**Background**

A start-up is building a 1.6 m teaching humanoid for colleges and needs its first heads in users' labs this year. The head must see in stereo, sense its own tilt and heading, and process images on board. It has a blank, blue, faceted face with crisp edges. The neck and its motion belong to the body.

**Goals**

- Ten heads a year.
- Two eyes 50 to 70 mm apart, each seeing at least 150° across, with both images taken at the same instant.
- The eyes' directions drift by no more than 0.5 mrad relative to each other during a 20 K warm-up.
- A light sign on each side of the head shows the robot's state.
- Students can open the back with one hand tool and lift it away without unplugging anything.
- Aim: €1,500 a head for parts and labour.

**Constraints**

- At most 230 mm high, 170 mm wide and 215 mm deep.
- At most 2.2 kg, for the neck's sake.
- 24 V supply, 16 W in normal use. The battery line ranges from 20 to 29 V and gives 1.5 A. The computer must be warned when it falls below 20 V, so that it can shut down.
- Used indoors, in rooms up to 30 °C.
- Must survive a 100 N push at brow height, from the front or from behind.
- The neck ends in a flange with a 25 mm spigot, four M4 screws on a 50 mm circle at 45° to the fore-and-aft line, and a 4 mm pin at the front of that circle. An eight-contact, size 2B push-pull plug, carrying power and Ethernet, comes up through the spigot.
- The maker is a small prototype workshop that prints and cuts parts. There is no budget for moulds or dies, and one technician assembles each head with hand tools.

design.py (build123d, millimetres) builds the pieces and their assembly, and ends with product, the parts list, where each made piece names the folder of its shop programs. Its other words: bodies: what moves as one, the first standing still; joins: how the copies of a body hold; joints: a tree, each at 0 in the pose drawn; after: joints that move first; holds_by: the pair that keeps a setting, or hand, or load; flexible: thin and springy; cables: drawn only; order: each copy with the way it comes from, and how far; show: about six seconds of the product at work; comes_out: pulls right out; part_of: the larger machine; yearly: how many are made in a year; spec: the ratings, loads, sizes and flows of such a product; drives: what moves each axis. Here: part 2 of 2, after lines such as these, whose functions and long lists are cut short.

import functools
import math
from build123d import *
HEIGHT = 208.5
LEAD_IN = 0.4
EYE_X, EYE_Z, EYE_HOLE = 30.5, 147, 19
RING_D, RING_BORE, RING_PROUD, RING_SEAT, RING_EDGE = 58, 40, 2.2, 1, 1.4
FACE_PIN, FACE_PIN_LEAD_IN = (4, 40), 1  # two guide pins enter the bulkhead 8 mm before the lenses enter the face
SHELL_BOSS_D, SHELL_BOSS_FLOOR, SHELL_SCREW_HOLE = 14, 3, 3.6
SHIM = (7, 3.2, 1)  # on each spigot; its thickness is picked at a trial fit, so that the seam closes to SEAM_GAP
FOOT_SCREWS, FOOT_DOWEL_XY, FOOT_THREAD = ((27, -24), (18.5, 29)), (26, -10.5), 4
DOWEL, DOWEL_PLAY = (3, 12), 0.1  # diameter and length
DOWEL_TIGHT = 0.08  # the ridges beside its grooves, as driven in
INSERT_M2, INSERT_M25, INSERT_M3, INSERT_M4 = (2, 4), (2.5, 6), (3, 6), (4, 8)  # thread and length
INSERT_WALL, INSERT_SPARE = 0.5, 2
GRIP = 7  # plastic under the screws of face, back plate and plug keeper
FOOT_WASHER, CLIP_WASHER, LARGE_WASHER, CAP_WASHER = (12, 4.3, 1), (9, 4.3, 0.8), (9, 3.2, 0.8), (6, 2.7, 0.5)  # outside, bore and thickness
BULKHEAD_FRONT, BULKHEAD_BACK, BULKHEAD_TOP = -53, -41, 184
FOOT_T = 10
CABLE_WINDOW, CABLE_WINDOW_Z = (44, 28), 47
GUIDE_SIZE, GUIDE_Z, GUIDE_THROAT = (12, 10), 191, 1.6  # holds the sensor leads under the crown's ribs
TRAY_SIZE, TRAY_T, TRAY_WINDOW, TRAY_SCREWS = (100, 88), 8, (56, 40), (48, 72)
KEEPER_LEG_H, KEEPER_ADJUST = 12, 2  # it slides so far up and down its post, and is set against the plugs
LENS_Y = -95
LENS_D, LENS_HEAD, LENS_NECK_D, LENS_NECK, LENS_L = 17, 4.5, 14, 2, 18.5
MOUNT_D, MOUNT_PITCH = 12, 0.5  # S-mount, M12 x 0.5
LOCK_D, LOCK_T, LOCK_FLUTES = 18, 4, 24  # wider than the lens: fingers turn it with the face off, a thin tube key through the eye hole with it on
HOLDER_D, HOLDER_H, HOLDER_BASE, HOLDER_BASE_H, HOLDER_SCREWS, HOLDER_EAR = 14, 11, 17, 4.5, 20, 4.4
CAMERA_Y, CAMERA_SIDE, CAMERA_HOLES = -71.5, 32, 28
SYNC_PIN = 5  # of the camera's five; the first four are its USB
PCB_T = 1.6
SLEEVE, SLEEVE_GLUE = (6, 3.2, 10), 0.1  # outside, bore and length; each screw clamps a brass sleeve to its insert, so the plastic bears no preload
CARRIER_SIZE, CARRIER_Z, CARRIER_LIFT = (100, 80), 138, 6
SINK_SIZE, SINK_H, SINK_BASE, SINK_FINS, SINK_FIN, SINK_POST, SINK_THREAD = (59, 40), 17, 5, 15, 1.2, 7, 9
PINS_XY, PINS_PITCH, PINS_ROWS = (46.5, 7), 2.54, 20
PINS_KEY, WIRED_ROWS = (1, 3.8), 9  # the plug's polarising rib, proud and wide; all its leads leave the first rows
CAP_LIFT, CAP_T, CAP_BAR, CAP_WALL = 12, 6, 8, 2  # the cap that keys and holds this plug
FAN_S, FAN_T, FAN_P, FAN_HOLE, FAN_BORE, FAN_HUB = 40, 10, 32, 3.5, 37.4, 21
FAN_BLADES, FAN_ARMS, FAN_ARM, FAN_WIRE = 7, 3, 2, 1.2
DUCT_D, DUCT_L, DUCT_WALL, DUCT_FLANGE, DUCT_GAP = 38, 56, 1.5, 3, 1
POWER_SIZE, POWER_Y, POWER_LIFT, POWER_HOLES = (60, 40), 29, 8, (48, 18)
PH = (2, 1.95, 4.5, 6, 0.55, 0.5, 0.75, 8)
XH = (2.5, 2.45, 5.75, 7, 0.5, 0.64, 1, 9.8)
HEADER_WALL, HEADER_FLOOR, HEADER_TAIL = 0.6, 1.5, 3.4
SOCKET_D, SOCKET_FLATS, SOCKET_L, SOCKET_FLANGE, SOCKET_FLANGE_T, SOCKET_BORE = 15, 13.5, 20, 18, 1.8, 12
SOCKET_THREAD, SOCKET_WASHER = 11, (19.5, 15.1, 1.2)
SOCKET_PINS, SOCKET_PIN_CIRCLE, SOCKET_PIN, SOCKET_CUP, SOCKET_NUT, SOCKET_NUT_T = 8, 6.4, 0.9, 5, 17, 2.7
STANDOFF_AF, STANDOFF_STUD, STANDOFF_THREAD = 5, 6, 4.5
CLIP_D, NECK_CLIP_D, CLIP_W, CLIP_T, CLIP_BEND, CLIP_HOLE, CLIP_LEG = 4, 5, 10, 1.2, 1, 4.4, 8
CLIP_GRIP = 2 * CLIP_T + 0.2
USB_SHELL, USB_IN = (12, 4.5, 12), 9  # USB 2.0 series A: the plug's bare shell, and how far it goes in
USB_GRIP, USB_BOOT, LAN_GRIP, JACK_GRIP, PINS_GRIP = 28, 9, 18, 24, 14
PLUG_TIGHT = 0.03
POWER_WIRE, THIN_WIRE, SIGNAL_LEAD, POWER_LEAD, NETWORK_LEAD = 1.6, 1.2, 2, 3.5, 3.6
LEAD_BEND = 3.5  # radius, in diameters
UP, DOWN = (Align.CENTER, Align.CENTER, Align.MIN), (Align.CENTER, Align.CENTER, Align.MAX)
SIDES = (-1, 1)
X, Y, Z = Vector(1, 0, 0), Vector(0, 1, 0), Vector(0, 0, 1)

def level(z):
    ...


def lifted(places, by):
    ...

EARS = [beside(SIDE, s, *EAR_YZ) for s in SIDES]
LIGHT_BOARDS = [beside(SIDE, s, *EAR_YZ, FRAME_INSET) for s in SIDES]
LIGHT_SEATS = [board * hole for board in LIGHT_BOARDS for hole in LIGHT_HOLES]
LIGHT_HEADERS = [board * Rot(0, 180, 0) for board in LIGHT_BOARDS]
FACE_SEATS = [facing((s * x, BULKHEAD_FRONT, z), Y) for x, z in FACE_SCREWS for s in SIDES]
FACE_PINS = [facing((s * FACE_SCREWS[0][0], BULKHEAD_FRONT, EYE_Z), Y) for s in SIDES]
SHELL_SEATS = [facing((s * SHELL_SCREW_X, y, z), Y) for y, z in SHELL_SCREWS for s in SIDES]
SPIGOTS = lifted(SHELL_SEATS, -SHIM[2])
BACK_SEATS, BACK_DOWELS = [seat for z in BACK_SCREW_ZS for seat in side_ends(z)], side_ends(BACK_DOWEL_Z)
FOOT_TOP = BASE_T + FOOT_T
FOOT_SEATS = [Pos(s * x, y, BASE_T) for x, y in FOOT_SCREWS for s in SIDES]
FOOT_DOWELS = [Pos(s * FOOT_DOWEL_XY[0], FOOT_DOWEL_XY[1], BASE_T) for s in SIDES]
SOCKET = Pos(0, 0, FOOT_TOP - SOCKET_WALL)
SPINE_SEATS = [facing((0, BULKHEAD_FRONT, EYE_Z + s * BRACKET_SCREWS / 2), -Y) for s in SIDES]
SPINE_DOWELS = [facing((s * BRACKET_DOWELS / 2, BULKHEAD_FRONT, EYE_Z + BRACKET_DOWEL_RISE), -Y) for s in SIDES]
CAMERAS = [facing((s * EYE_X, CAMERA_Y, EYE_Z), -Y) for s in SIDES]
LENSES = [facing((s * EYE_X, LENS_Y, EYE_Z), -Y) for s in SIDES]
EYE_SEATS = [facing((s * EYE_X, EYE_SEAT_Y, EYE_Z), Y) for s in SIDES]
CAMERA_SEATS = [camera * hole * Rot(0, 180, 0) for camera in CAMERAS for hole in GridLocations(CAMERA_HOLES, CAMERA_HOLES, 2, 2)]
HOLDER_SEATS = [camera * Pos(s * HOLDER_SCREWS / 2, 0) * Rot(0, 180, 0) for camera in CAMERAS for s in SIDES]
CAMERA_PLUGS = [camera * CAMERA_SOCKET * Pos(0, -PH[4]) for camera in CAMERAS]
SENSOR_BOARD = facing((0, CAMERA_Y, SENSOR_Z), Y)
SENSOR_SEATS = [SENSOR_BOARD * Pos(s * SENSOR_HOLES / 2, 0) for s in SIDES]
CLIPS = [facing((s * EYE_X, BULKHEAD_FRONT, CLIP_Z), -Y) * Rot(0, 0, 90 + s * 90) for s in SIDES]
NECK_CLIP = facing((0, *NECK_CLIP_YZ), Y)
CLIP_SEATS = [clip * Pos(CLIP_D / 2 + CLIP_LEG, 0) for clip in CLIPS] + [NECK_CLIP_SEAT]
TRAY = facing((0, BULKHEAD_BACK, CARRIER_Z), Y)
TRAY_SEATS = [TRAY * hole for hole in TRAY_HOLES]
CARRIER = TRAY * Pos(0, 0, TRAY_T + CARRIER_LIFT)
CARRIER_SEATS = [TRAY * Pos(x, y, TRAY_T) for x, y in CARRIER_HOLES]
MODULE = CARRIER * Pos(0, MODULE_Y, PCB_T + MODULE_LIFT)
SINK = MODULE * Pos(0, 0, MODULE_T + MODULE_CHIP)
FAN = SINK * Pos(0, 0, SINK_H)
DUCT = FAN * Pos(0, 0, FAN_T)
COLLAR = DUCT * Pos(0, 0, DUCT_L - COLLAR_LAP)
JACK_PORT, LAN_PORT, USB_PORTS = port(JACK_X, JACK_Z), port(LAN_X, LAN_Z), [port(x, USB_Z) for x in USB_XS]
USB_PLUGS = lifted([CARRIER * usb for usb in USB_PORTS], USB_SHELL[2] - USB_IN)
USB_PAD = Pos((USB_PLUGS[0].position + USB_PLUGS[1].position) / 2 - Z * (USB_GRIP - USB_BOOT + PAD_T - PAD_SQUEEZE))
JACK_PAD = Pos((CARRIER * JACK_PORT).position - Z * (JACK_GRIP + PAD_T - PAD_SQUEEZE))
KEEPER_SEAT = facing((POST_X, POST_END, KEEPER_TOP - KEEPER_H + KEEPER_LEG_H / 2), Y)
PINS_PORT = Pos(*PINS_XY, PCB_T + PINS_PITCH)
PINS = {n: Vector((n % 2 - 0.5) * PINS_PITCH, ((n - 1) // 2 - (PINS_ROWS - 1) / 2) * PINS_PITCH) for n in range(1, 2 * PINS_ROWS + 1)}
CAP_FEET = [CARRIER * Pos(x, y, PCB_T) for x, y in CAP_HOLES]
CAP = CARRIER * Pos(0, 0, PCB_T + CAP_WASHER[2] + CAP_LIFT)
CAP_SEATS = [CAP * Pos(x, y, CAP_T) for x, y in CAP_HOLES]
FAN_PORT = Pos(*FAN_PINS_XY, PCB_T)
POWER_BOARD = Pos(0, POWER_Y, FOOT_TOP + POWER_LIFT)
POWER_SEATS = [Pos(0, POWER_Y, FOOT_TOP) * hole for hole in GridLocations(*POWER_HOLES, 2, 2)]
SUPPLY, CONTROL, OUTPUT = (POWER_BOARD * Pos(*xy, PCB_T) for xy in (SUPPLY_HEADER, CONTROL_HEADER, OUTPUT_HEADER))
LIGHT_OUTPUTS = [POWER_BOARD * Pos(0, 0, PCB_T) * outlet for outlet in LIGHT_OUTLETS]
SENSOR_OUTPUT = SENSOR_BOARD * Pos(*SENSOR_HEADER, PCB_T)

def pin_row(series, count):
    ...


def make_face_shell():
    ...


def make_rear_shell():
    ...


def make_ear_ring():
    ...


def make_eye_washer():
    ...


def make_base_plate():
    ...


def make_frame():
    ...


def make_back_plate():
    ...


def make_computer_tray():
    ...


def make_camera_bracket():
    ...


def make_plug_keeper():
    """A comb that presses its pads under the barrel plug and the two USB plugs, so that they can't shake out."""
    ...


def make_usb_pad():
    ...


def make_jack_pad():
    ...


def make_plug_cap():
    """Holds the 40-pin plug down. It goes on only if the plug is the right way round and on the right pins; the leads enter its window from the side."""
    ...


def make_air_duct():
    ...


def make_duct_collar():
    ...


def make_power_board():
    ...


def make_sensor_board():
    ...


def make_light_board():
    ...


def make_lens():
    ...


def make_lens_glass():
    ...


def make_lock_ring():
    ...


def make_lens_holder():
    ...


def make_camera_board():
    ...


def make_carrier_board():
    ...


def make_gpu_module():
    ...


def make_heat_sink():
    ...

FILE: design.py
def make_fan_frame():
    reach = (FAN_BORE + 1 - FAN_HUB) / 2 + 1
    with BuildPart() as frame:
        with BuildSketch():
            RectangleRounded(FAN_S, FAN_S, (FAN_S - FAN_P) / 2)
            Circle(FAN_BORE / 2, mode=Mode.SUBTRACT)
            with GridLocations(FAN_P, FAN_P, 2, 2):
                Circle(FAN_HOLE / 2, mode=Mode.SUBTRACT)
        extrude(amount=FAN_T)
        Cylinder(FAN_HUB / 2, FAN_ARM, align=UP)  # the motor's base
        with PolarLocations(FAN_HUB / 2 - 1 + reach / 2, FAN_ARMS, -90):
            Box(reach, 3 * FAN_WIRE, FAN_ARM, align=UP)
    return frame.part


def make_fan_rotor():
    low, high = FAN_ARM + 0.4, FAN_T - 0.5
    tall, tip = high - low - 0.8, FAN_BORE / 2 - 0.6
    with BuildPart() as blade:
        for r, lean in ((FAN_HUB / 2 - 0.6, 48), (tip + 2, 28)):
            c, s = math.cos(math.radians(lean)), math.sin(math.radians(lean))
            half = tall / s / 2 * 0.94
            with BuildSketch(Plane((r, 0, (low + high) / 2), (0, c, s), (1, 0, 0))):
                with BuildLine():
                    ThreePointArc((-half, 0), (0, half * 0.14 + 0.75), (half, 0))
                    ThreePointArc((half, 0), (0, half * 0.14), (-half, 0))
                make_face()
        loft()
        with Locations((0, 0, low)):
            Cylinder(tip, high - low, align=UP, mode=Mode.INTERSECT)
    with BuildPart() as rotor:
        with Locations((0, 0, low)):
            Cylinder(FAN_HUB / 2, high - low, align=UP)
        fillet(rotor.edges().group_by(Axis.Z)[-1], 0.8)
        with PolarLocations(0, FAN_BLADES):
            add(blade.part)
    return rotor.part


# ---- Bought: connectors
def shroud(series, count):
    """The housing of a wire-to-board header, with its pins and the slot that takes the plug's key."""
    pitch, end, wide, high, shift, pin = series[:6]
    long = (count - 1) * pitch + 2 * end
    with BuildPart() as housing:
        with Locations((0, shift)):
            Box(long, wide, high, align=UP)
            with Locations((0, 0, HEADER_FLOOR)):
                Box(long - 2 * HEADER_WALL, wide - 2 * HEADER_WALL, high, align=UP, mode=Mode.SUBTRACT)
                Box(pitch, wide / 2, high, align=(Align.CENTER, Align.MAX, Align.MIN), mode=Mode.SUBTRACT)
        with pin_row(series, count):
            Box(pin, pin, high - 1, align=UP)
    return housing.part


def make_header(series, count):
    with BuildPart() as header:
        add(shroud(series, count))
        with pin_row(series, count):
            Cylinder(series[6] / 2 - 0.05, HEADER_TAIL, align=DOWN)
    return header.part


def make_plug(series, count):
    pitch, end, wide, high, shift, pin, _, mated = series
    long = (count - 1) * pitch + 2 * end
    with BuildPart() as plug:
        with Locations((0, shift, HEADER_FLOOR)):
            Box(long - 2 * HEADER_WALL + PLUG_TIGHT, wide - 2 * HEADER_WALL + PLUG_TIGHT, mated - HEADER_FLOOR, align=UP)
            Box(pitch - 0.2, wide / 2, mated - HEADER_FLOOR, align=(Align.CENTER, Align.MAX, Align.MIN))  # key
        with Locations((0, shift, mated)):
            Box(long, wide, 1, align=DOWN)  # rim to pull by
        with pin_row(series, count):
            Box(pin, pin, high, align=UP, mode=Mode.SUBTRACT)  # crimp contacts
    return plug.part


def make_pin_plug():
    with BuildPart() as plug:
        Box(2 * PINS_PITCH, PINS_ROWS * PINS_PITCH, PINS_GRIP, align=UP)
        with Locations((-PINS_PITCH, 0)):
            Box(*PINS_KEY, PINS_GRIP, align=(Align.MAX, Align.CENTER, Align.MIN))
        with Locations(*PINS.values()):
            Box(XH[5] - PLUG_TIGHT, XH[5] - PLUG_TIGHT, PINS_GRIP / 2, align=UP, mode=Mode.SUBTRACT)
    return plug.part


def make_usb_plug():
    with BuildPart() as plug:
        with BuildSketch():
            RectangleRounded(16, 8, 2.4)
        extrude(amount=USB_GRIP - USB_BOOT)
        with Locations((0, 0, USB_GRIP)):
            Cone(3.2, 2.4, USB_BOOT, align=DOWN)
        Box(USB_SHELL[0] + PLUG_TIGHT, USB_SHELL[1] + PLUG_TIGHT, USB_SHELL[2], align=DOWN)  # USB type A
    return plug.part


def make_lan_plug():
    with BuildPart() as plug:
        with BuildSketch():
            RectangleRounded(13, 10, 2)
        extrude(amount=LAN_GRIP - 8)
        with Locations((0, 0, LAN_GRIP)):
            Cone(4, 2.8, 8, align=DOWN)
        Box(11.7 + PLUG_TIGHT, 8 + PLUG_TIGHT, 13, align=DOWN)  # RJ45
    return plug.part


def make_barrel_plug():
    with BuildPart() as plug:
        Cylinder(4.5, JACK_GRIP - 10, align=UP)
        with Locations((0, 0, JACK_GRIP)):
            Cone(3.8, 2.6, 10, align=DOWN)
        Cylinder((5.5 + PLUG_TIGHT) / 2, 9.5, align=DOWN)  # barrel plug, 5.5 x 2.1
    return plug.part


def make_neck_socket():
    with BuildPart() as socket:
        with BuildSketch():
            Circle(SOCKET_D / 2)
            Rectangle(SOCKET_D, SOCKET_FLATS, mode=Mode.INTERSECT)
        extrude(amount=SOCKET_THREAD)
        Cylinder(SOCKET_FLATS / 2 - 0.1, SOCKET_L, align=UP)
        Cylinder(SOCKET_FLANGE / 2, SOCKET_FLANGE_T, align=DOWN)
        chamfer(socket.edges().group_by(Axis.Z)[0], LEAD_IN)
        Cylinder(SOCKET_BORE / 2, 2 * SOCKET_L, mode=Mode.SUBTRACT)
        with Locations((SOCKET_BORE / 2, 0, 0)):
            Box(1.5, 1.5, SOCKET_L, mode=Mode.SUBTRACT)  # keyway
    return socket.part


def make_socket_contacts():
    with BuildPart() as contacts:
        with Locations((0, 0, SOCKET_L)):
            Cylinder(SOCKET_BORE / 2, SOCKET_L / 3, align=DOWN)
            with PolarLocations(SOCKET_PIN_CIRCLE / 2, SOCKET_PINS):
                Cylinder(SOCKET_PIN / 2, SOCKET_L - 6, align=DOWN)
                Cylinder(SOCKET_PIN / 2 + 0.2, SOCKET_CUP, align=UP)  # solder cups
    return contacts.part


def make_socket_nut():
    with BuildPart() as nut:
        with BuildSketch():
            RegularPolygon(SOCKET_NUT / 2, 6, major_radius=False)
            Circle(SOCKET_D / 2, mode=Mode.SUBTRACT)
        extrude(amount=SOCKET_NUT_T)
    return nut.part


def make_cable_clip(d):
    r, bend, end = (d + CLIP_T) / 2, CLIP_BEND + CLIP_T / 2, (d + CLIP_W) / 2 + CLIP_LEG
    loop, leg = r + CLIP_T / 2, CLIP_GRIP - CLIP_T / 2
    fall = math.degrees(math.asin((loop - leg - bend) / (r + bend)))
    knee = (r + bend) * math.cos(math.radians(fall))
    with BuildPart() as clip:
        with BuildLine(Plane.XZ) as path:
            Line((end, CLIP_T / 2), (0, CLIP_T / 2))
            CenterArc((0, loop), r, -90, -270 - fall)
            CenterArc((knee, leg + bend), bend, 180 - fall, 90 + fall)
            Line((knee, leg), (end, leg))
        with BuildSketch(Plane(origin=(end, 0, CLIP_T / 2), x_dir=Y, z_dir=-X)):
            Rectangle(CLIP_W, CLIP_T)
        sweep(path=path.line)
        with Locations((d / 2 + CLIP_LEG, 0)):
            Cylinder(CLIP_HOLE / 2, CLIP_W, mode=Mode.SUBTRACT)
        fillet(clip.edges().filter_by(Axis.Z).group_by(Axis.X)[-1], 0.4 * CLIP_W)
    return clip.part


# ---- Bought: fasteners
def make_cap_screw(long):
    """ISO 4762, M3."""
    with BuildPart() as screw:
        Cylinder(5.5 / 2, 3, align=UP)
        Cylinder(3 / 2, long, align=DOWN)
        chamfer(screw.edges().group_by(Axis.Z)[0] + screw.edges().group_by(Axis.Z)[-1], 0.3)
        with BuildSketch(level(3)):
            RegularPolygon(2.5 / 2, 6, major_radius=False)
        extrude(amount=-1.6, mode=Mode.SUBTRACT)
    return screw.part


def make_pan_screw(d, long, head):
    """ISO 7045, with a cross recess."""
    with BuildPart() as screw:
        Cylinder(d, head, align=UP)
        fillet(screw.edges().group_by(Axis.Z)[-1], head / 2)
        Cylinder(d / 2, long, align=DOWN)
        chamfer(screw.edges().group_by(Axis.Z)[0], d / 8)
        with Locations((0, 0, head)), PolarLocations(0, 2, 0, 180):
            Box(d, d / 4, head / 2, align=DOWN, mode=Mode.SUBTRACT)
    return screw.part


def make_insert(size):
    with BuildPart() as insert:
        Cylinder(size[0] / 2 + INSERT_WALL, size[1], align=DOWN)
        Cylinder(size[0] / 2, size[1], align=DOWN, mode=Mode.SUBTRACT)
    return insert.part


def make_standoff(long):
    with BuildPart() as standoff:
        with BuildSketch():
            RegularPolygon(STANDOFF_AF / 2, 6, major_radius=False)
        extrude(amount=long)
        Cylinder(INSERT_M25[0] / 2, STANDOFF_STUD, align=DOWN)
        chamfer(standoff.edges().group_by(Axis.Z)[0], 0.3)
        with Locations((0, 0, long)):
            Cylinder(INSERT_M25[0] / 2, STANDOFF_THREAD, align=DOWN, mode=Mode.SUBTRACT)
    return standoff.part


def make_dowel(d, long):
    """ISO 8745: the lower half has three grooves, whose ridges bite into the hole."""
    with BuildPart() as dowel:
        Cylinder(d / 2, long / 2, align=UP)
        Cylinder((d + DOWEL_TIGHT) / 2, long / 2, align=DOWN)
        chamfer(dowel.edges().group_by(Axis.Z)[0] + dowel.edges().group_by(Axis.Z)[-1], d / 10)
        with PolarLocations(d / 2, 3):
            Box(0.5, 0.5, long / 2, rotation=(0, 0, 45), align=DOWN, mode=Mode.SUBTRACT)
    return dowel.part


def make_washer(outer, inner, thick):
    with BuildPart() as washer:
        Cylinder(outer / 2, thick, align=UP)
        Cylinder(inner / 2, thick, align=UP, mode=Mode.SUBTRACT)
    return washer.part


if __name__ == "__main__":
    ear_ring, eye_washer, light_board = make_ear_ring(), make_eye_washer(), make_light_board()
    camera_board, lens_holder, lock_ring, lens, lens_glass = make_camera_board(), make_lens_holder(), make_lock_ring(), make_lens(), make_lens_glass()
    light_header, signal_header, usb_plug, cable_clip = make_header(PH, 2), make_header(PH, 4), make_usb_plug(), make_cable_clip(CLIP_D)
    two_pin_plug, signal_plug, camera_plug = make_plug(PH, 2), make_plug(PH, 4), make_plug(PH, 5)
    frame_screw, shell_screw, fan_screw, keeper_screw = make_cap_screw(12), make_cap_screw(10), make_cap_screw(20), make_cap_screw(14)
    small_screw, board_screw, clip_screw = make_pan_screw(2, 5, 1.6), make_pan_screw(2.5, 5, 2.1), make_pan_screw(4, 10, 3.1)
    foot_screw, tray_screw, bracket_screw = make_pan_screw(FOOT_THREAD, 20, 3.1), make_cap_screw(16), make_cap_screw(16)
    plate_screw, plug_cap_screw, cap_standoff = make_cap_screw(14), make_pan_screw(2.5, 10, 2.1), make_standoff(CAP_LIFT)
    foot_washer, clip_washer, large_washer, cap_washer, seam_shim, sleeve = (make_washer(*size) for size in (FOOT_WASHER, CLIP_WASHER, LARGE_WASHER, CAP_WASHER, SHIM, SLEEVE))
    insert_m2, insert_m25, insert_m3, insert_m4 = (make_insert(size) for size in (INSERT_M2, INSERT_M25, INSERT_M3, INSERT_M4))
    short_standoff, long_standoff, dowel, guide_pin = make_standoff(CARRIER_LIFT), make_standoff(POWER_LIFT), make_dowel(*DOWEL), make_dowel(*FACE_PIN)
    assembly = Compound(children=[
        Location() * make_base_plate(),  # Base plate-1
        Location() * make_frame(),  # Frame-1
        Location() * make_back_plate(),  # Back plate-1
        TRAY * make_computer_tray(),  # Computer tray-1
        Location() * make_camera_bracket(),  # Camera bracket-1
        Location() * make_plug_keeper(),  # Plug keeper-1
        USB_PAD * make_usb_pad(),  # USB pad-1
        JACK_PAD * make_jack_pad(),  # Jack pad-1
        CAP * make_plug_cap(),  # Plug cap-1
        Location() * make_face_shell(),  # Face shell-1
        Location() * make_rear_shell(),  # Rear shell-1
        *[place * ear_ring for place in lifted(EARS, -RING_SEAT)],  # Ear ring
        *[place * eye_washer for place in EYE_SEATS],  # Eye washer
        DUCT * make_air_duct(),  # Air duct-1
        COLLAR * make_duct_collar(),  # Duct collar-1
        POWER_BOARD * make_power_board(),  # Power board-1
        SENSOR_BOARD * make_sensor_board(),  # Sensor board-1
        *[place * light_board for place in LIGHT_BOARDS],  # Light board
        *[place * camera_board for place in CAMERAS],  # Camera board
        *[place * lens_holder for place in CAMERAS],  # Lens holder
        *[place * lock_ring for place in lifted(CAMERAS, HOLDER_H)],  # Lock ring
        *[place * lens for place in LENSES],  # Lens
        *[place * lens_glass for place in LENSES],  # Lens glass
        CARRIER * make_carrier_board(),  # Carrier board-1
        MODULE * make_gpu_module(),  # GPU module-1
        SINK * make_heat_sink(),  # Heat sink-1
        FAN * make_fan_frame(),  # Fan frame-1
        FAN * make_fan_rotor(),  # Fan rotor-1
        SOCKET * make_neck_socket(),  # Neck socket-1
        SOCKET * make_socket_contacts(),  # Socket contacts-1
        Pos(0, 0, FOOT_TOP) * make_washer(*SOCKET_WASHER),  # Socket washer-1
        Pos(0, 0, FOOT_TOP + SOCKET_WASHER[2]) * make_socket_nut(),  # Socket nut-1
        SUPPLY * make_header(XH, 2),  # Supply header-1
        OUTPUT * make_header(XH, 4),  # Output header-1
        *[place * signal_header for place in (CONTROL, SENSOR_OUTPUT)],  # Signal header
        *[place * light_header for place in LIGHT_OUTPUTS + LIGHT_HEADERS],  # Light header
        SUPPLY * make_plug(XH, 2),  # Supply plug-1
        OUTPUT * make_plug(XH, 4),  # Output plug-1
        *[place * signal_plug for place in (CONTROL, SENSOR_OUTPUT)],  # Signal plug
        *[place * two_pin_plug for place in (*LIGHT_OUTPUTS, *LIGHT_HEADERS, CARRIER * FAN_PORT)],  # Two-pin plug
        *[place * camera_plug for place in CAMERA_PLUGS],  # Camera plug
        *[place * usb_plug for place in USB_PLUGS],  # USB plug
        CARRIER * LAN_PORT * make_lan_plug(),  # Network plug-1
        CARRIER * JACK_PORT * make_barrel_plug(),  # Barrel plug-1
        CARRIER * PINS_PORT * make_pin_plug(),  # Pin plug-1
        *[place * cable_clip for place in CLIPS],  # Cable clip
        NECK_CLIP * make_cable_clip(NECK_CLIP_D),  # Neck clip-1
        *[place * short_standoff for place in CARRIER_SEATS],  # Short standoff
        *[place * long_standoff for place in POWER_SEATS],  # Long standoff
        *[place * cap_standoff for place in lifted(CAP_FEET, CAP_WASHER[2])],  # Cap standoff
        *[place * cap_washer for place in CAP_FEET + CAP_SEATS],  # Cap washer
        *[place * plug_cap_screw for place in lifted(CAP_SEATS, CAP_WASHER[2])],  # Cap screw
        *[place * dowel for place in FOOT_DOWELS + SPINE_DOWELS + BACK_DOWELS],  # Dowel
        *[place * guide_pin for place in FACE_PINS],  # Guide pin
        *[place * seam_shim for place in SPIGOTS],  # Seam shim
        *[place * sleeve for place in SPINE_SEATS],  # Bracket sleeve
        *[place * large_washer for place in lifted(SPINE_SEATS, SLEEVE[2]) + lifted([*BACK_SEATS, KEEPER_SEAT], GRIP)],  # Large washer
        *[place * frame_screw for place in lifted(FACE_SEATS, GRIP)],  # Frame screw
        *[place * plate_screw for place in lifted(BACK_SEATS, GRIP + LARGE_WASHER[2])],  # Plate screw
        KEEPER_SEAT * Pos(0, 0, GRIP + LARGE_WASHER[2]) * keeper_screw,  # Keeper screw-1

        *[place * foot_washer for place in lifted(FOOT_SEATS, FOOT_T)],  # Foot washer
        *[place * foot_screw for place in lifted(FOOT_SEATS, FOOT_T + FOOT_WASHER[2])],  # Foot screw
        *[place * tray_screw for place in lifted(TRAY_SEATS, BULKHEAD_BACK - BULKHEAD_FRONT)],  # Tray screw
        *[place * bracket_screw for place in lifted(SPINE_SEATS, SLEEVE[2] + LARGE_WASHER[2])],  # Bracket screw
        *[place * shell_screw for place in lifted(SHELL_SEATS, SHELL_BOSS_FLOOR)],  # Shell screw
        *[DUCT * hole * fan_screw for hole in lifted(GridLocations(FAN_P, FAN_P, 2, 2), DUCT_FLANGE)],  # Fan screw
        *[place * small_screw for place in lifted(HOLDER_SEATS + CAMERA_SEATS + LIGHT_SEATS, PCB_T)],  # Small screw
        *[place * small_screw for place in lifted(SENSOR_SEATS, PCB_T)],  # Brass screw
        *[place * board_screw for place in lifted(POWER_SEATS, POWER_LIFT + PCB_T) + lifted(CARRIER_SEATS[:2], CARRIER_LIFT + PCB_T)],  # Board screw
        *[place * clip_washer for place in lifted(CLIP_SEATS, CLIP_GRIP)],  # Clip washer
        *[place * clip_screw for place in lifted(CLIP_SEATS, CLIP_GRIP + CLIP_WASHER[2])],  # Clip screw
        *[place * insert_m2 for place in CAMERA_SEATS + SENSOR_SEATS + LIGHT_SEATS],  # Insert M2
        *[place * insert_m25 for place in POWER_SEATS + CARRIER_SEATS],  # Insert M2.5
        *[place * insert_m3 for place in SPINE_SEATS + BACK_SEATS + FACE_SEATS + TRAY_SEATS + SPIGOTS + [KEEPER_SEAT]],  # Insert M3
        *[place * insert_m4 for place in CLIP_SEATS],  # Insert M4
    ])


# ---- Product
def copies(name, first, last=None):
    return [f"{name}-{n}" for n in range(first, (last or first) + 1)]


def put(names, way, travel):
    return {"put": names, "from": list(way), "travel": travel}


def steer(names, *moves):
    """Several straight moves, from the place outward."""
    return {"put": names, "path": [list(move) for move in moves]}


def thread(male, d, pitch, start, end, x=0, y=0):
    return {"male": male, "d": d, "pitch": pitch, "from": [x, y, start], "to": [x, y, end]}


def made(folder, material, finish):
    return {"folder": folder, "material": material, "finish": finish}


def bought(name, material, finish, grams, *threads):
    return {"bought": name, "material": material, "finish": finish, "grams": grams, **({"threads": list(threads)} if threads else {})}


def standoff(long, grams):
    return bought(f"male-female hexagon standoff M2.5 x {long} + 6, 5 across flats, brass", "brass", "brass", grams,
                  thread(True, 2.5, 0.45, 0, -STANDOFF_STUD), thread(False, 2.5, 0.45, long, long - STANDOFF_THREAD))


def mouth(place, out, straight, x=0, y=0):
    """Where a lead leaves its plug, and the end of its first straight run."""
    return [(place * Pos(x, y, z)).position for z in (out, out + straight)]


def lead(d, colour, start, end, *between):
    """A cable from one mouth to another, in straight runs with rounded corners."""
    corners = [*start, *map(Vector, between), *reversed(end)]
    ways = [(b - a).normalized() for a, b in zip(corners, corners[1:])]
    points = [(corners[0], ways[0])]
    for corner, before, after in zip(corners[1:], ways, ways[1:]):
        back = LEAD_BEND * d * math.tan(math.radians(before.get_angle(after)) / 2)
        points += [(corner - before * back, before), (corner + after * back, after)]
    points.append((corners[-1], ways[-1]))
    return {"d": d, "finish": f"{colour} plastic", "through": [["head", list(at), list(way)] for at, way in points]}


def contacts(*numbers):
    """The middle of these contacts of a camera's plug."""
    return sum(3 - n for n in numbers) * PH[0] / len(numbers)


def header_mouth(numbers, straight):
    """Where a lead leaves the middle of these pins of the computer's header."""
    middle = sum((PINS[n] for n in numbers), Vector()) / len(numbers)
    return mouth(CARRIER * PINS_PORT, PINS_GRIP, straight, middle.X, middle.Y)


def camera_lead(side, camera, clip, usb):
    """Down the bulkhead through a clip, then back through its window and up into the computer."""
    held = [(clip * Pos(0, 0, CLIP_D / 2 + CLIP_T)).position + Z * s * CLIP_W for s in (1, -1)]
    end = mouth(usb, USB_GRIP, usb.position.Z - USB_GRIP - CABLE_WINDOW_Z)
    return lead(CLIP_D, "black", mouth(camera, PH[7], 8, contacts(*range(1, SYNC_PIN))), end, *held, (side * CABLE_WINDOW[0] / 4, held[0].Y, CABLE_WINDOW_Z))


def sensor_lead(side, colour, pins):
    """One twisted pair, up through the guide on the bulkhead and down to the computer's pin header."""
    x, spread = side * SIGNAL_LEAD / 2, (side + 1) * 1.3
    start = mouth(SENSOR_OUTPUT, PH[7], 7.2, -side * PH[0])
    return lead(SIGNAL_LEAD, colour, start, header_mouth(pins, 14 - spread), (x, start[1].Y, GUIDE_Z), (x, BULKHEAD_BACK + 6 + spread, GUIDE_Z), (5 + spread - PINS_XY[0], 5, GUIDE_Z))


def supply_lead(colour, side):
    """From a solder cup of the neck socket, through the clip above it and over to the power board."""
    start = mouth(SOCKET * Rot(0, 0, 90 - side * 360 / SOCKET_PINS), SOCKET_L + SOCKET_CUP, 1.3, SOCKET_PIN_CIRCLE / 2)
    held, end = NECK_LEADS + X * side * POWER_WIRE / 2 + Y * 1.5, mouth(SUPPLY, XH[7], 23 + side, side * XH[0] / 2)
    return lead(POWER_WIRE, colour, start, end, held - Z * (CLIP_W / 2 + 1), (held.X, held.Y, end[1].Z))


NECK_LEADS = (NECK_CLIP * Pos(0, 0, NECK_CLIP_D / 2 + CLIP_T)).position
POLES = (("red", 1), ("black", -1))  # plus is a header's first pin
BLUE, BLACK = "#3b69a2 paint", "black plastic"
LENS_NAME = "fisheye board lens 1.7 mm, 170 degrees, M12 x 0.5"
COMPUTER_NAME = "GPU computer kit, 70 x 45 module on a 100 x 80 carrier with heat sink, 5 V 10 W"
FAN_NAME = "axial fan 40 x 40 x 10 with brushless motor, 5 V 0.9 W, 11 m3/h"
SOCKET_NAME = "push-pull panel socket size 2B, 8 contacts, keyed, 50 V 10 A"
CONTACTS = "pa66, with tinned brass contacts"
INSERTS = {"Base plate-1": copies("Dowel", 1, 2),
           "Frame-1": copies("Insert M3", 1, 6) + ["Insert M3-19"] + copies("Insert M4", 1, 3) + copies("Insert M2.5", 1, 4) + copies("Insert M2", 11, 14) + copies("Dowel", 3, 6),
           "Back plate-1": copies("Insert M3", 15, 18), "Computer tray-1": copies("Insert M3", 11, 14) + copies("Insert M2.5", 5, 8),
           "Camera bracket-1": copies("Insert M2", 1, 10), "Face shell-1": copies("Insert M3", 7, 10) + copies("Guide pin", 1, 2)}
HEADERS = {"Power board-1": ["Supply header-1", "Output header-1", "Signal header-1", *copies("Light header", 1, 2)], "Sensor board-1": ["Signal header-2"],
           "Light board-1": ["Light header-3"], "Light board-2": ["Light header-4"]}
PLUGS = {"Supply plug-1": "Supply header-1", "Output plug-1": "Output header-1", **{f"Signal plug-{n}": f"Signal header-{n}" for n in (1, 2)},
         **{f"Two-pin plug-{n}": f"Light header-{n}" for n in (1, 2, 3, 4)}, **{f"Camera plug-{n}": f"Camera board-{n}" for n in (1, 2)},
         **dict.fromkeys(["Two-pin plug-5", "USB plug-1", "USB plug-2", "Network plug-1", "Barrel plug-1", "Pin plug-1"], "Carrier board-1")}
LOCK_TRAVEL = CAMERA_Y - HOLDER_H - LOCK_T - LENS_NECK - LENS_HEAD - LENS_Y  # from the holder's mouth to the lens's neck
OUTWARD = [ear.z_axis.direction for ear in EARS]

product = {
    "name": "Humanoid head with stereo cameras",
    "yearly": 10,
    "part_of": "Dante-1 humanoid robot",
    "pieces": {
        "Face shell": made("face_shell", "PA12", BLUE),
        "Rear shell": made("rear_shell", "PA12", BLUE),
        "Ear ring": made("ear_ring", "PA12", "white plastic"),
        "Eye washer": made("eye_washer", "foam", "black foam"),
        "Base plate": made("base_plate", "aluminium 6061-T6", "aluminium"),
        "Frame": made("frame", "PA12", "white plastic"),
        "Back plate": made("back_plate", "ASA", BLACK),
        "Computer tray": made("computer_tray", "ASA", BLACK),
        "Camera bracket": made("camera_bracket", "ASA", BLACK),
        "Plug keeper": made("plug_keeper", "ASA", BLACK),
        "USB pad": made("usb_pad", "foam", "black foam"),
        "Jack pad": made("jack_pad", "foam", "black foam"),
        "Plug cap": made("plug_cap", "ASA", BLACK),
        "Air duct": made("air_duct", "ASA", BLACK),
        "Duct collar": made("duct_collar", "foam", "black foam"),
        "Power board": made("power_board", "FR4", "#1d6b3a plastic"),
        "Sensor board": made("sensor_board", "FR4", "#1d6b3a plastic"),
        "Light board": made("light_board", "FR4", "white plastic"),
        "Camera board": bought("USB board camera 32 x 32, 2 MP, with a sync pin, master or slave, 5 V 0.8 W", "FR4", "dark green paint", 6),
        "Lens holder": bought("lens holder M12 x 0.5, screws 20 apart", "aluminium", "black paint", 3, thread(False, MOUNT_D, MOUNT_PITCH, HOLDER_H, HOLDER_BASE_H - 1),
                              *[thread(False, 2, 0.4, 0, HOLDER_BASE_H, s * HOLDER_SCREWS / 2) for s in SIDES]),
        "Lock ring": bought("knurled lens lock ring M12 x 0.5, 18 x 4", "aluminium", "black paint", 1.4, thread(False, MOUNT_D, MOUNT_PITCH, 0, LOCK_T)),
        "Lens": bought(LENS_NAME, "aluminium", "black paint", 6, thread(True, MOUNT_D, MOUNT_PITCH, -LENS_HEAD - LENS_NECK, -LENS_L)),
        "Lens glass": bought(LENS_NAME, "glass", "#08080c plastic", 1),
        "Carrier board": bought(COMPUTER_NAME, "FR4", "dark green paint", 66),
        "GPU module": bought(COMPUTER_NAME, "FR4", "dark green paint", 18),
        "Heat sink": bought(COMPUTER_NAME, "aluminium", "dark grey paint", 64,
                            *[thread(False, 3, 0.5, SINK_H, SINK_H - SINK_THREAD, a * FAN_P / 2, b * FAN_P / 2) for a in SIDES for b in SIDES]),
        "Fan frame": bought(FAN_NAME, "pbt, glass-filled", BLACK, 9.9),
        "Fan rotor": bought(FAN_NAME, "pbt, glass-filled, on a steel ring magnet", "dark grey plastic", 6.8),
        "Neck socket": bought(SOCKET_NAME, "brass, chrome plated", "chrome", 11, thread(True, SOCKET_D, 1, 0, SOCKET_THREAD)),
        "Socket contacts": bought(SOCKET_NAME, "brass contacts in PEEK", "brass", 2),
        "Socket washer": bought("lock washer for a size 2B socket, 15.1 x 19.5 x 1.2", "bronze, nickel plated", "nickel", 1),
        "Socket nut": bought("panel nut M15 x 1, 17 across flats", "brass, nickel plated", "nickel", 2, thread(False, SOCKET_D, 1, 0, SOCKET_NUT_T)),
        "Supply header": bought("XH header, 2 pins, 2.5 mm, 3 A", CONTACTS, "white plastic", 0.3),
        "Output header": bought("XH header, 4 pins, 2.5 mm, 3 A a pin", CONTACTS, "white plastic", 0.5),
        "Signal header": bought("PH header, 4 pins, 2 mm, 2 A", CONTACTS, "white plastic", 0.3),
        "Light header": bought("PH header, 2 pins, 2 mm, 2 A", CONTACTS, "white plastic", 0.2),
        "Supply plug": bought("XH crimp plug, 2 pins, keyed, 3 A", CONTACTS, "white plastic", 0.3),
        "Output plug": bought("XH crimp plug, 4 pins, keyed, 3 A a pin", CONTACTS, "white plastic", 0.6),
        "Signal plug": bought("PH crimp plug, 4 pins, keyed, 2 A", CONTACTS, "white plastic", 0.3),
        "Two-pin plug": bought("PH crimp plug, 2 pins, keyed, 2 A", CONTACTS, "white plastic", 0.2),
        "Camera plug": bought("PH crimp plug, 5 pins, keyed, 2 A", CONTACTS, "white plastic", 0.4),
        "USB plug": bought("USB plug, USB-A, moulded on a 4 mm cable, 2 A, grip 16 x 8 x 28", "pvc", BLACK, 6.8),
        "Network plug": bought("RJ45 plug with boot", "pc", "grey plastic", 3),
        "Barrel plug": bought("DC barrel plug 5.5 x 2.1, solder type with boot, 5 A", "pvc", BLACK, 5),
        "Pin plug": bought("crimp plug 2 x 20, 2.54 mm, polarised by a centre rib, 3 A", CONTACTS, BLACK, 3.5),
        "Cable clip": {**bought("nylon P-clip 4 mm, 10 wide, M4, black", "pa6", BLACK, 0.5), "flexible": True},
        "Neck clip": {**bought("nylon P-clip 5 mm, 10 wide, M4, black", "pa6", BLACK, 0.6), "flexible": True},
        "Short standoff": standoff(CARRIER_LIFT, 1.15),
        "Long standoff": standoff(POWER_LIFT, 1.5),
        "Cap standoff": standoff(CAP_LIFT, 2.24),
        "Bracket sleeve": bought("round spacer M3 x 10, plain bore 3.2, outside 6, brass", "brass", "brass", 1.7),
        "Dowel": bought("grooved pin 3 x 12, half-length taper grooves, ISO 8745", "stainless steel 304", "stainless steel 304", 0.65),
        "Guide pin": bought("grooved pin 4 x 40, half-length taper grooves, ISO 8745", "stainless steel 304", "stainless steel 304", 3.9),
        "Seam shim": bought("shim washer 3.2 x 7 x 1, from a set of 0.1 to 2", "stainless steel 304", "stainless steel 304", 0.24),
        "Foot washer": bought("large or penny washer ISO7093 M4, 12 x 1, zinc steel", "mild steel S235", "zinc steel", 0.77),
        "Large washer": bought("large washer ISO7093 M3, 9 x 0.8, stainless", "stainless steel 304", "stainless steel 304", 0.35),
        # Torques: 0.4 N m on the bracket's sleeves, 0.25 on the other large washers, 0.1 on the plug cap and where a head lies on bare plastic
        # Every screw goes in with a thread lock that is safe on plastics; it is no piece here
        "Foot screw": {"bought": "ISO7045 M4x20", "finish": "stainless steel 304"},
        "Tray screw": {"bought": "ISO4762 M3x16", "finish": "stainless steel 304"},
        "Bracket screw": {"bought": "ISO4762 M3x16", "finish": "stainless steel 304"},
        "Frame screw": {"bought": "ISO4762 M3x12", "finish": "stainless steel 304"},
        "Plate screw": {"bought": "ISO4762 M3x14", "finish": "stainless steel 304"},
        "Shell screw": {"bought": "ISO4762 M3x10", "finish": "stainless steel 304"},
        "Fan screw": {"bought": "ISO4762 M3x20", "finish": "stainless steel 304"},
        "Keeper screw": {"bought": "ISO4762 M3x14", "finish": "stainless steel 304"},
        "Small screw": {"bought": "ISO7045 M2x5", "finish": "stainless steel 304"},
        "Brass screw": {"bought": "ISO7045 M2x5", "finish": "brass"},
        "Board screw": {"bought": "ISO7045 M2.5x5", "finish": "stainless steel 304"},
        "Cap screw": {"bought": "ISO7045 M2.5x10", "finish": "stainless steel 304"},
        "Cap washer": {"bought": "ISO7089 M2.5", "finish": "stainless steel 304"},
        "Clip screw": {"bought": "ISO7045 M4x10", "finish": "stainless steel 304"},
        "Clip washer": {"bought": "ISO7089 M4", "finish": "stainless steel 304"},
        "Insert M2": {"bought": "INSERT M2x4"},
        "Insert M2.5": {"bought": "INSERT M2.5x6"},
        "Insert M3": {"bought": "INSERT M3x6"},
        "Insert M4": {"bought": "INSERT M4x8"},
    },
    # The neck's axes belong to the body: in the head only the fan turns under power, and each lens is focused and locked by hand
    "bodies": {"head": [], "fan": ["Fan rotor-1"], "right lens": ["Lens-1", "Lens glass-1"], "left lens": ["Lens-2", "Lens glass-2"],
               "right lock ring": ["Lock ring-1"], "left lock ring": ["Lock ring-2"]},
    "joins": [
        *[[part, host, "press"] for host, parts in INSERTS.items() for part in parts],  # pins are driven in; inserts are melted in and hold by their knurls
        *[[header, board, "solder"] for board, headers in HEADERS.items() for header in headers],
        *[[plug, socket, "press"] for plug, socket in PLUGS.items()],  # plugs hold by their contact springs and latches, and pull out by hand
        *[[ring, "Rear shell-1", "glue"] for ring in copies("Ear ring", 1, 2)],
        *[[washer, "Face shell-1", "glue"] for washer in copies("Eye washer", 1, 2)],
        *[[shim, "Back plate-1", "glue"] for shim in copies("Seam shim", 1, 4)],
        *[[sleeve, "Camera bracket-1", "glue"] for sleeve in copies("Bracket sleeve", 1, 2)],
        *[[pad, "Plug keeper-1", "glue"] for pad in ("USB pad-1", "Jack pad-1")],
        ["Duct collar-1", "Rear shell-1", "glue"],
        # Glass and contacts come fitted in their bought units, behind retaining rings
        *[[f"Lens glass-{n}", f"Lens-{n}", "press"] for n in (1, 2)],
        ["Socket contacts-1", "Neck socket-1", "press"],
    ],
    "joints": [
        {"name": "fan", "type": "hinge", "on": "head", "moves": "fan", "at": list(FAN.position), "axis": list(Y)},
        *[joint for n, (side, lens) in enumerate(zip(("right", "left"), LENSES), 1) for joint in (
            {"name": f"{side} focus", "type": "screw", "on": "head", "moves": f"{side} lens", "at": list(lens.position), "axis": list(-Y), "pitch": MOUNT_PITCH,
             "range": [-360, 360 * LENS_L / MOUNT_PITCH], "comes_out": True, "after": {f"{side} lock": 360}, "holds_by": [f"Lock ring-{n}", f"Lens holder-{n}"]},
            {"name": f"{side} lock", "type": "screw", "on": f"{side} lens", "moves": f"{side} lock ring", "at": list(lens.position), "axis": list(-Y), "pitch": MOUNT_PITCH,
             "range": [0, 360 * LOCK_TRAVEL / MOUNT_PITCH], "holds_by": [f"Lock ring-{n}", f"Lens holder-{n}"]})],
    ],
    "drives": [{"joint": "fan", "by": ["Fan frame-1", "Fan rotor-1"], "rated": 0.0005, "peak": 0.001, "speed": 36000}],
    # Rails: 24 V from the body, 1.2 A at most when it has fallen to 20 V, through the neck socket to the power board's 2 A time-lag fuse and blocking diode;
    #   5 V from the power board's 5 A synchronous converter: 4 A at most to the computer (10 W, with 0.8 W for each camera and 0.9 W for the fan),
    #     and 0.25 A to the ear lights, with a resettable 0.5 A fuse of their own in the live leg;
    #   3.3 V from the computer's pin header: 10 mA to the sensor board, and 1 mA to the pull-up of the power board's supervisor,
    #     which pulls one of the computer's inputs low when the body's supply falls under 20 V.
    # The fan's motor has its driver in its hub, and the computer switches it. Each camera has a USB port of the computer, and the sensors its I2C bus.
    # One of the computer's outputs switches the ear lights through a transistor on the power board. With no motor but the fan's, the head has no stop button.
    "cables": [
        *[supply_lead(*pole) for pole in POLES],
        lead(NETWORK_LEAD, "grey", mouth(SOCKET, SOCKET_L + SOCKET_CUP, 28, 0, NECK_LEADS.Y - (NECK_CLIP_D - NETWORK_LEAD) / 2), mouth(CARRIER * LAN_PORT, LAN_GRIP, 13)),  # Ethernet, 4 cores
        lead(POWER_LEAD, "black", mouth(OUTPUT, XH[7], 14), mouth(CARRIER * JACK_PORT, JACK_GRIP, 20)),  # 5 V to the computer, two cores to each pole
        *[lead(THIN_WIRE, colour, mouth(a, PH[7], 20, s * PH[0] / 2), mouth(b, PH[7], 11, s * PH[0] / 2))
          for a, b in zip(LIGHT_OUTPUTS, LIGHT_HEADERS) for colour, s in POLES],  # ear lights
        lead(SIGNAL_LEAD, "grey", mouth(CONTROL, PH[7], 18), header_mouth((11, 13, 14, 17), 7), (-26, 14, 126)),  # lights on pin 11, the supply warning on 13, ground on 14, 3.3 V on 17
        sensor_lead(-1, "red", (1, 3)),  # 3.3 V and the I2C data
        sensor_lead(1, "black", (5, 6)),  # the I2C clock and ground
        *[camera_lead(*way) for way in zip(SIDES, CAMERA_PLUGS, CLIPS, reversed(USB_PLUGS))],  # USB, 4 cores
        lead(THIN_WIRE, "yellow", *[mouth(plug, PH[7], 12, contacts(SYNC_PIN)) for plug in CAMERA_PLUGS], (-EYE_X, CAMERA_Y - 4, EYE_Z - 29)),  # trigger, from sync pin to sync pin
        *[lead(FAN_WIRE, colour, mouth(FAN * Pos(0, 0, FAN_ARM / 2) * Rot(90, 0, 0), FAN_S / 2, 9.5 - s, s * FAN_WIRE / 2),
               mouth(CARRIER * FAN_PORT, PH[7], 17 + s, s * PH[0] / 2)) for colour, s in POLES],  # fan
    ],
    "order": [
        put(["Base plate-1"], Z, 30),
        put(copies("Dowel", 1, 2), Z, 15),
        {"group": "frame", "steps": [
            put(["Frame-1"], Z, 30),
            put(copies("Insert M3", 1, 2) + copies("Insert M4", 1, 2) + copies("Dowel", 3, 4), -Y, 15),
            put(copies("Insert M3", 3, 6) + copies("Dowel", 5, 6), Y, 15),
            put(["Insert M3-19", "Insert M4-3"], Y, 90),
            put(copies("Insert M2.5", 1, 4), Z, 145),
            put(copies("Insert M2", 11, 12), OUTWARD[0], 15),
            put(copies("Insert M2", 13, 14), OUTWARD[1], 15),
            put(["Neck socket-1", "Socket contacts-1"], -Z, 35),
            steer(["Socket washer-1"], Z * 20, Y * 60),
            steer(["Socket nut-1"], Z * 19, Y * 60)]},
        put(["@frame"], Z, 40),
        put(copies("Foot washer", 1, 4), Z, 170),
        put(copies("Foot screw", 1, 4), Z, 170),
        put(["Neck clip-1"], Y, 60),
        put(["Clip washer-3"], Y, 60),
        put(["Clip screw-3"], Y, 60),
        put(copies("Long standoff", 1, 4), Z, 145),
        {"group": "power", "steps": [put(["Power board-1"], Z, 10), put(HEADERS["Power board-1"], Z, 15)]},
        put(["@power"], Z, 170),
        put(copies("Board screw", 1, 4), Z, 170),
        put(["Supply plug-1", "Output plug-1", *copies("Two-pin plug", 1, 2)], Z, 170),
        *[step for n, out in enumerate(OUTWARD, 1) for step in (
            {"group": f"light {n}", "steps": [put([f"Light board-{n}"], out, 10), put([f"Light header-{n + 2}"], -out, 15)]},
            put([f"@light {n}"], out, 25),
            put(copies("Small screw", 11 + 2 * n, 12 + 2 * n), out, 15),
            put([f"Two-pin plug-{n + 2}"], -out, 20))],
        {"group": "computer", "steps": [
            put(["Computer tray-1"], Y, 10),
            put(copies("Insert M3", 11, 14), -Y, 15),
            put(copies("Insert M2.5", 5, 8), Y, 15),
            put(copies("Short standoff", 1, 4), Y, 15),
            put(["Carrier board-1", "GPU module-1", "Heat sink-1"], Y, 15),
            put(copies("Board screw", 5, 6) + copies("Cap washer", 1, 2), Y, 40),
            put(copies("Cap standoff", 1, 2), Y, 40),
            put(["Fan frame-1", "Fan rotor-1"], Y, 15),
            put(["Air duct-1"], Y, 15),
            put(copies("Fan screw", 1, 4), Y, 100),
            put(["Two-pin plug-5", "Pin plug-1"], Y, 30),
            put(["Plug cap-1"], Y, 30),
            put(copies("Cap washer", 3, 4), Y, 30),
            put(copies("Cap screw", 1, 2), Y, 30)]},
        steer(["@computer"], Z * (TRAY_T + 1), Y * (TRAY_T + 1), Z * 120),
        put(copies("Tray screw", 1, 4), -Y, 25),
        steer(["Signal plug-1"], Z * 25, Y * 50),
        {"group": "eyes", "steps": [
            put(["Camera bracket-1"], Y, 10),
            put(copies("Insert M2", 1, 10) + copies("Bracket sleeve", 1, 2), Y, 35),
            *[step for n in (1, 2) for step in (
                {"group": f"camera {n}", "steps": [put([f"Camera board-{n}"], Y, 10), put([f"Lens holder-{n}"], -Y, 15), put(copies("Small screw", 2 * n - 1, 2 * n), Y, 15)]},
                put([f"@camera {n}"], Y, 45))],
            put(copies("Small screw", 5, 12), Y, 35),
            {"group": "sensors", "steps": [put(["Sensor board-1"], Y, 10), put(["Signal header-2"], Y, 15)]},
            put(["@sensors"], Y, 35),
            put(copies("Brass screw", 1, 2), Y, 35),
            put(["Signal plug-2"], Y, 35),
            put(copies("Camera plug", 1, 2), -Z, 20),
            *[step for n in (1, 2) for step in (
                {"group": f"lens {n}", "steps": [put([f"Lens-{n}", f"Lens glass-{n}"], -Y, 10), put([f"Lock ring-{n}"], Y, 12)]},
                put([f"@lens {n}"], -Y, 15))]]},
        put(["@eyes"], -Y, 20),
        put(copies("Large washer", 1, 2), -Y, 45),
        put(copies("Bracket screw", 1, 2), -Y, 45),
        put(copies("Cable clip", 1, 2), -Y, 20),
        put(copies("Clip washer", 1, 2), -Y, 20),
        put(copies("Clip screw", 1, 2), -Y, 20),
        steer(["Barrel plug-1"], -Z * 12, -X * 15, Y * 100),
        steer(["Network plug-1"], -Z * 15, Y * 100),
        steer(copies("USB plug", 1, 2), -Z * (USB_IN + 1), Y * 100),
        {"group": "keeper", "steps": [put(["Plug keeper-1"], Z, 10), put(["USB pad-1", "Jack pad-1"], Z, 15)]},
        steer(["@keeper"], -Z * KEEPER_ADJUST, Y * 14, Y * 30 - X * 12, Y * 50),
        put(["Large washer-7"], Y, 90),
        put(["Keeper screw-1"], Y, 90),
        {"group": "back", "steps": [put(["Back plate-1"], Y, 10), put(copies("Insert M3", 15, 18), Y, 30), put(copies("Seam shim", 1, 4), Y, 30)]},
        put(["@back"], Y, 50),
        put(copies("Large washer", 3, 6), Y, 45),
        put(copies("Plate screw", 1, 4), Y, 45),
        {"group": "face", "steps": [put(["Face shell-1"], -Y, 10), put(copies("Insert M3", 7, 10) + copies("Guide pin", 1, 2), Y, 45), put(copies("Eye washer", 1, 2), Y, 60)]},
        put(["@face"], -Y, 80),
        put(copies("Frame screw", 1, 4), Y, 130),
        {"group": "skull", "steps": [put(["Rear shell-1"], Y, 10), put(["Ear ring-1"], OUTWARD[0], 10), put(["Ear ring-2"], OUTWARD[1], 10), put(["Duct collar-1"], -Y, 170)]},
        put(["@skull"], Y, 180),
        put(copies("Shell screw", 1, 4), Y, 30),
    ],
    "show": [
        {"move": {"right lock": 360, "left lock": 360}, "seconds": 0.7},
        {"move": {"right focus": 360, "left focus": 360}, "seconds": 0.8},
        {"move": {"right focus": 0, "left focus": 0}, "seconds": 0.8},
        {"move": {"right lock": 0, "left lock": 0}, "seconds": 0.7},
        {"light": True, "seconds": 0.5},
        {"move": {"fan": 2880}, "seconds": 2.5, "steady": True},
    ],
    "spec": {"grams": 2000, "size": [151, None, HEIGHT], "volts": 24, "watts": 16, "mates": [["Base plate-1", "PCD 50"]]},
}
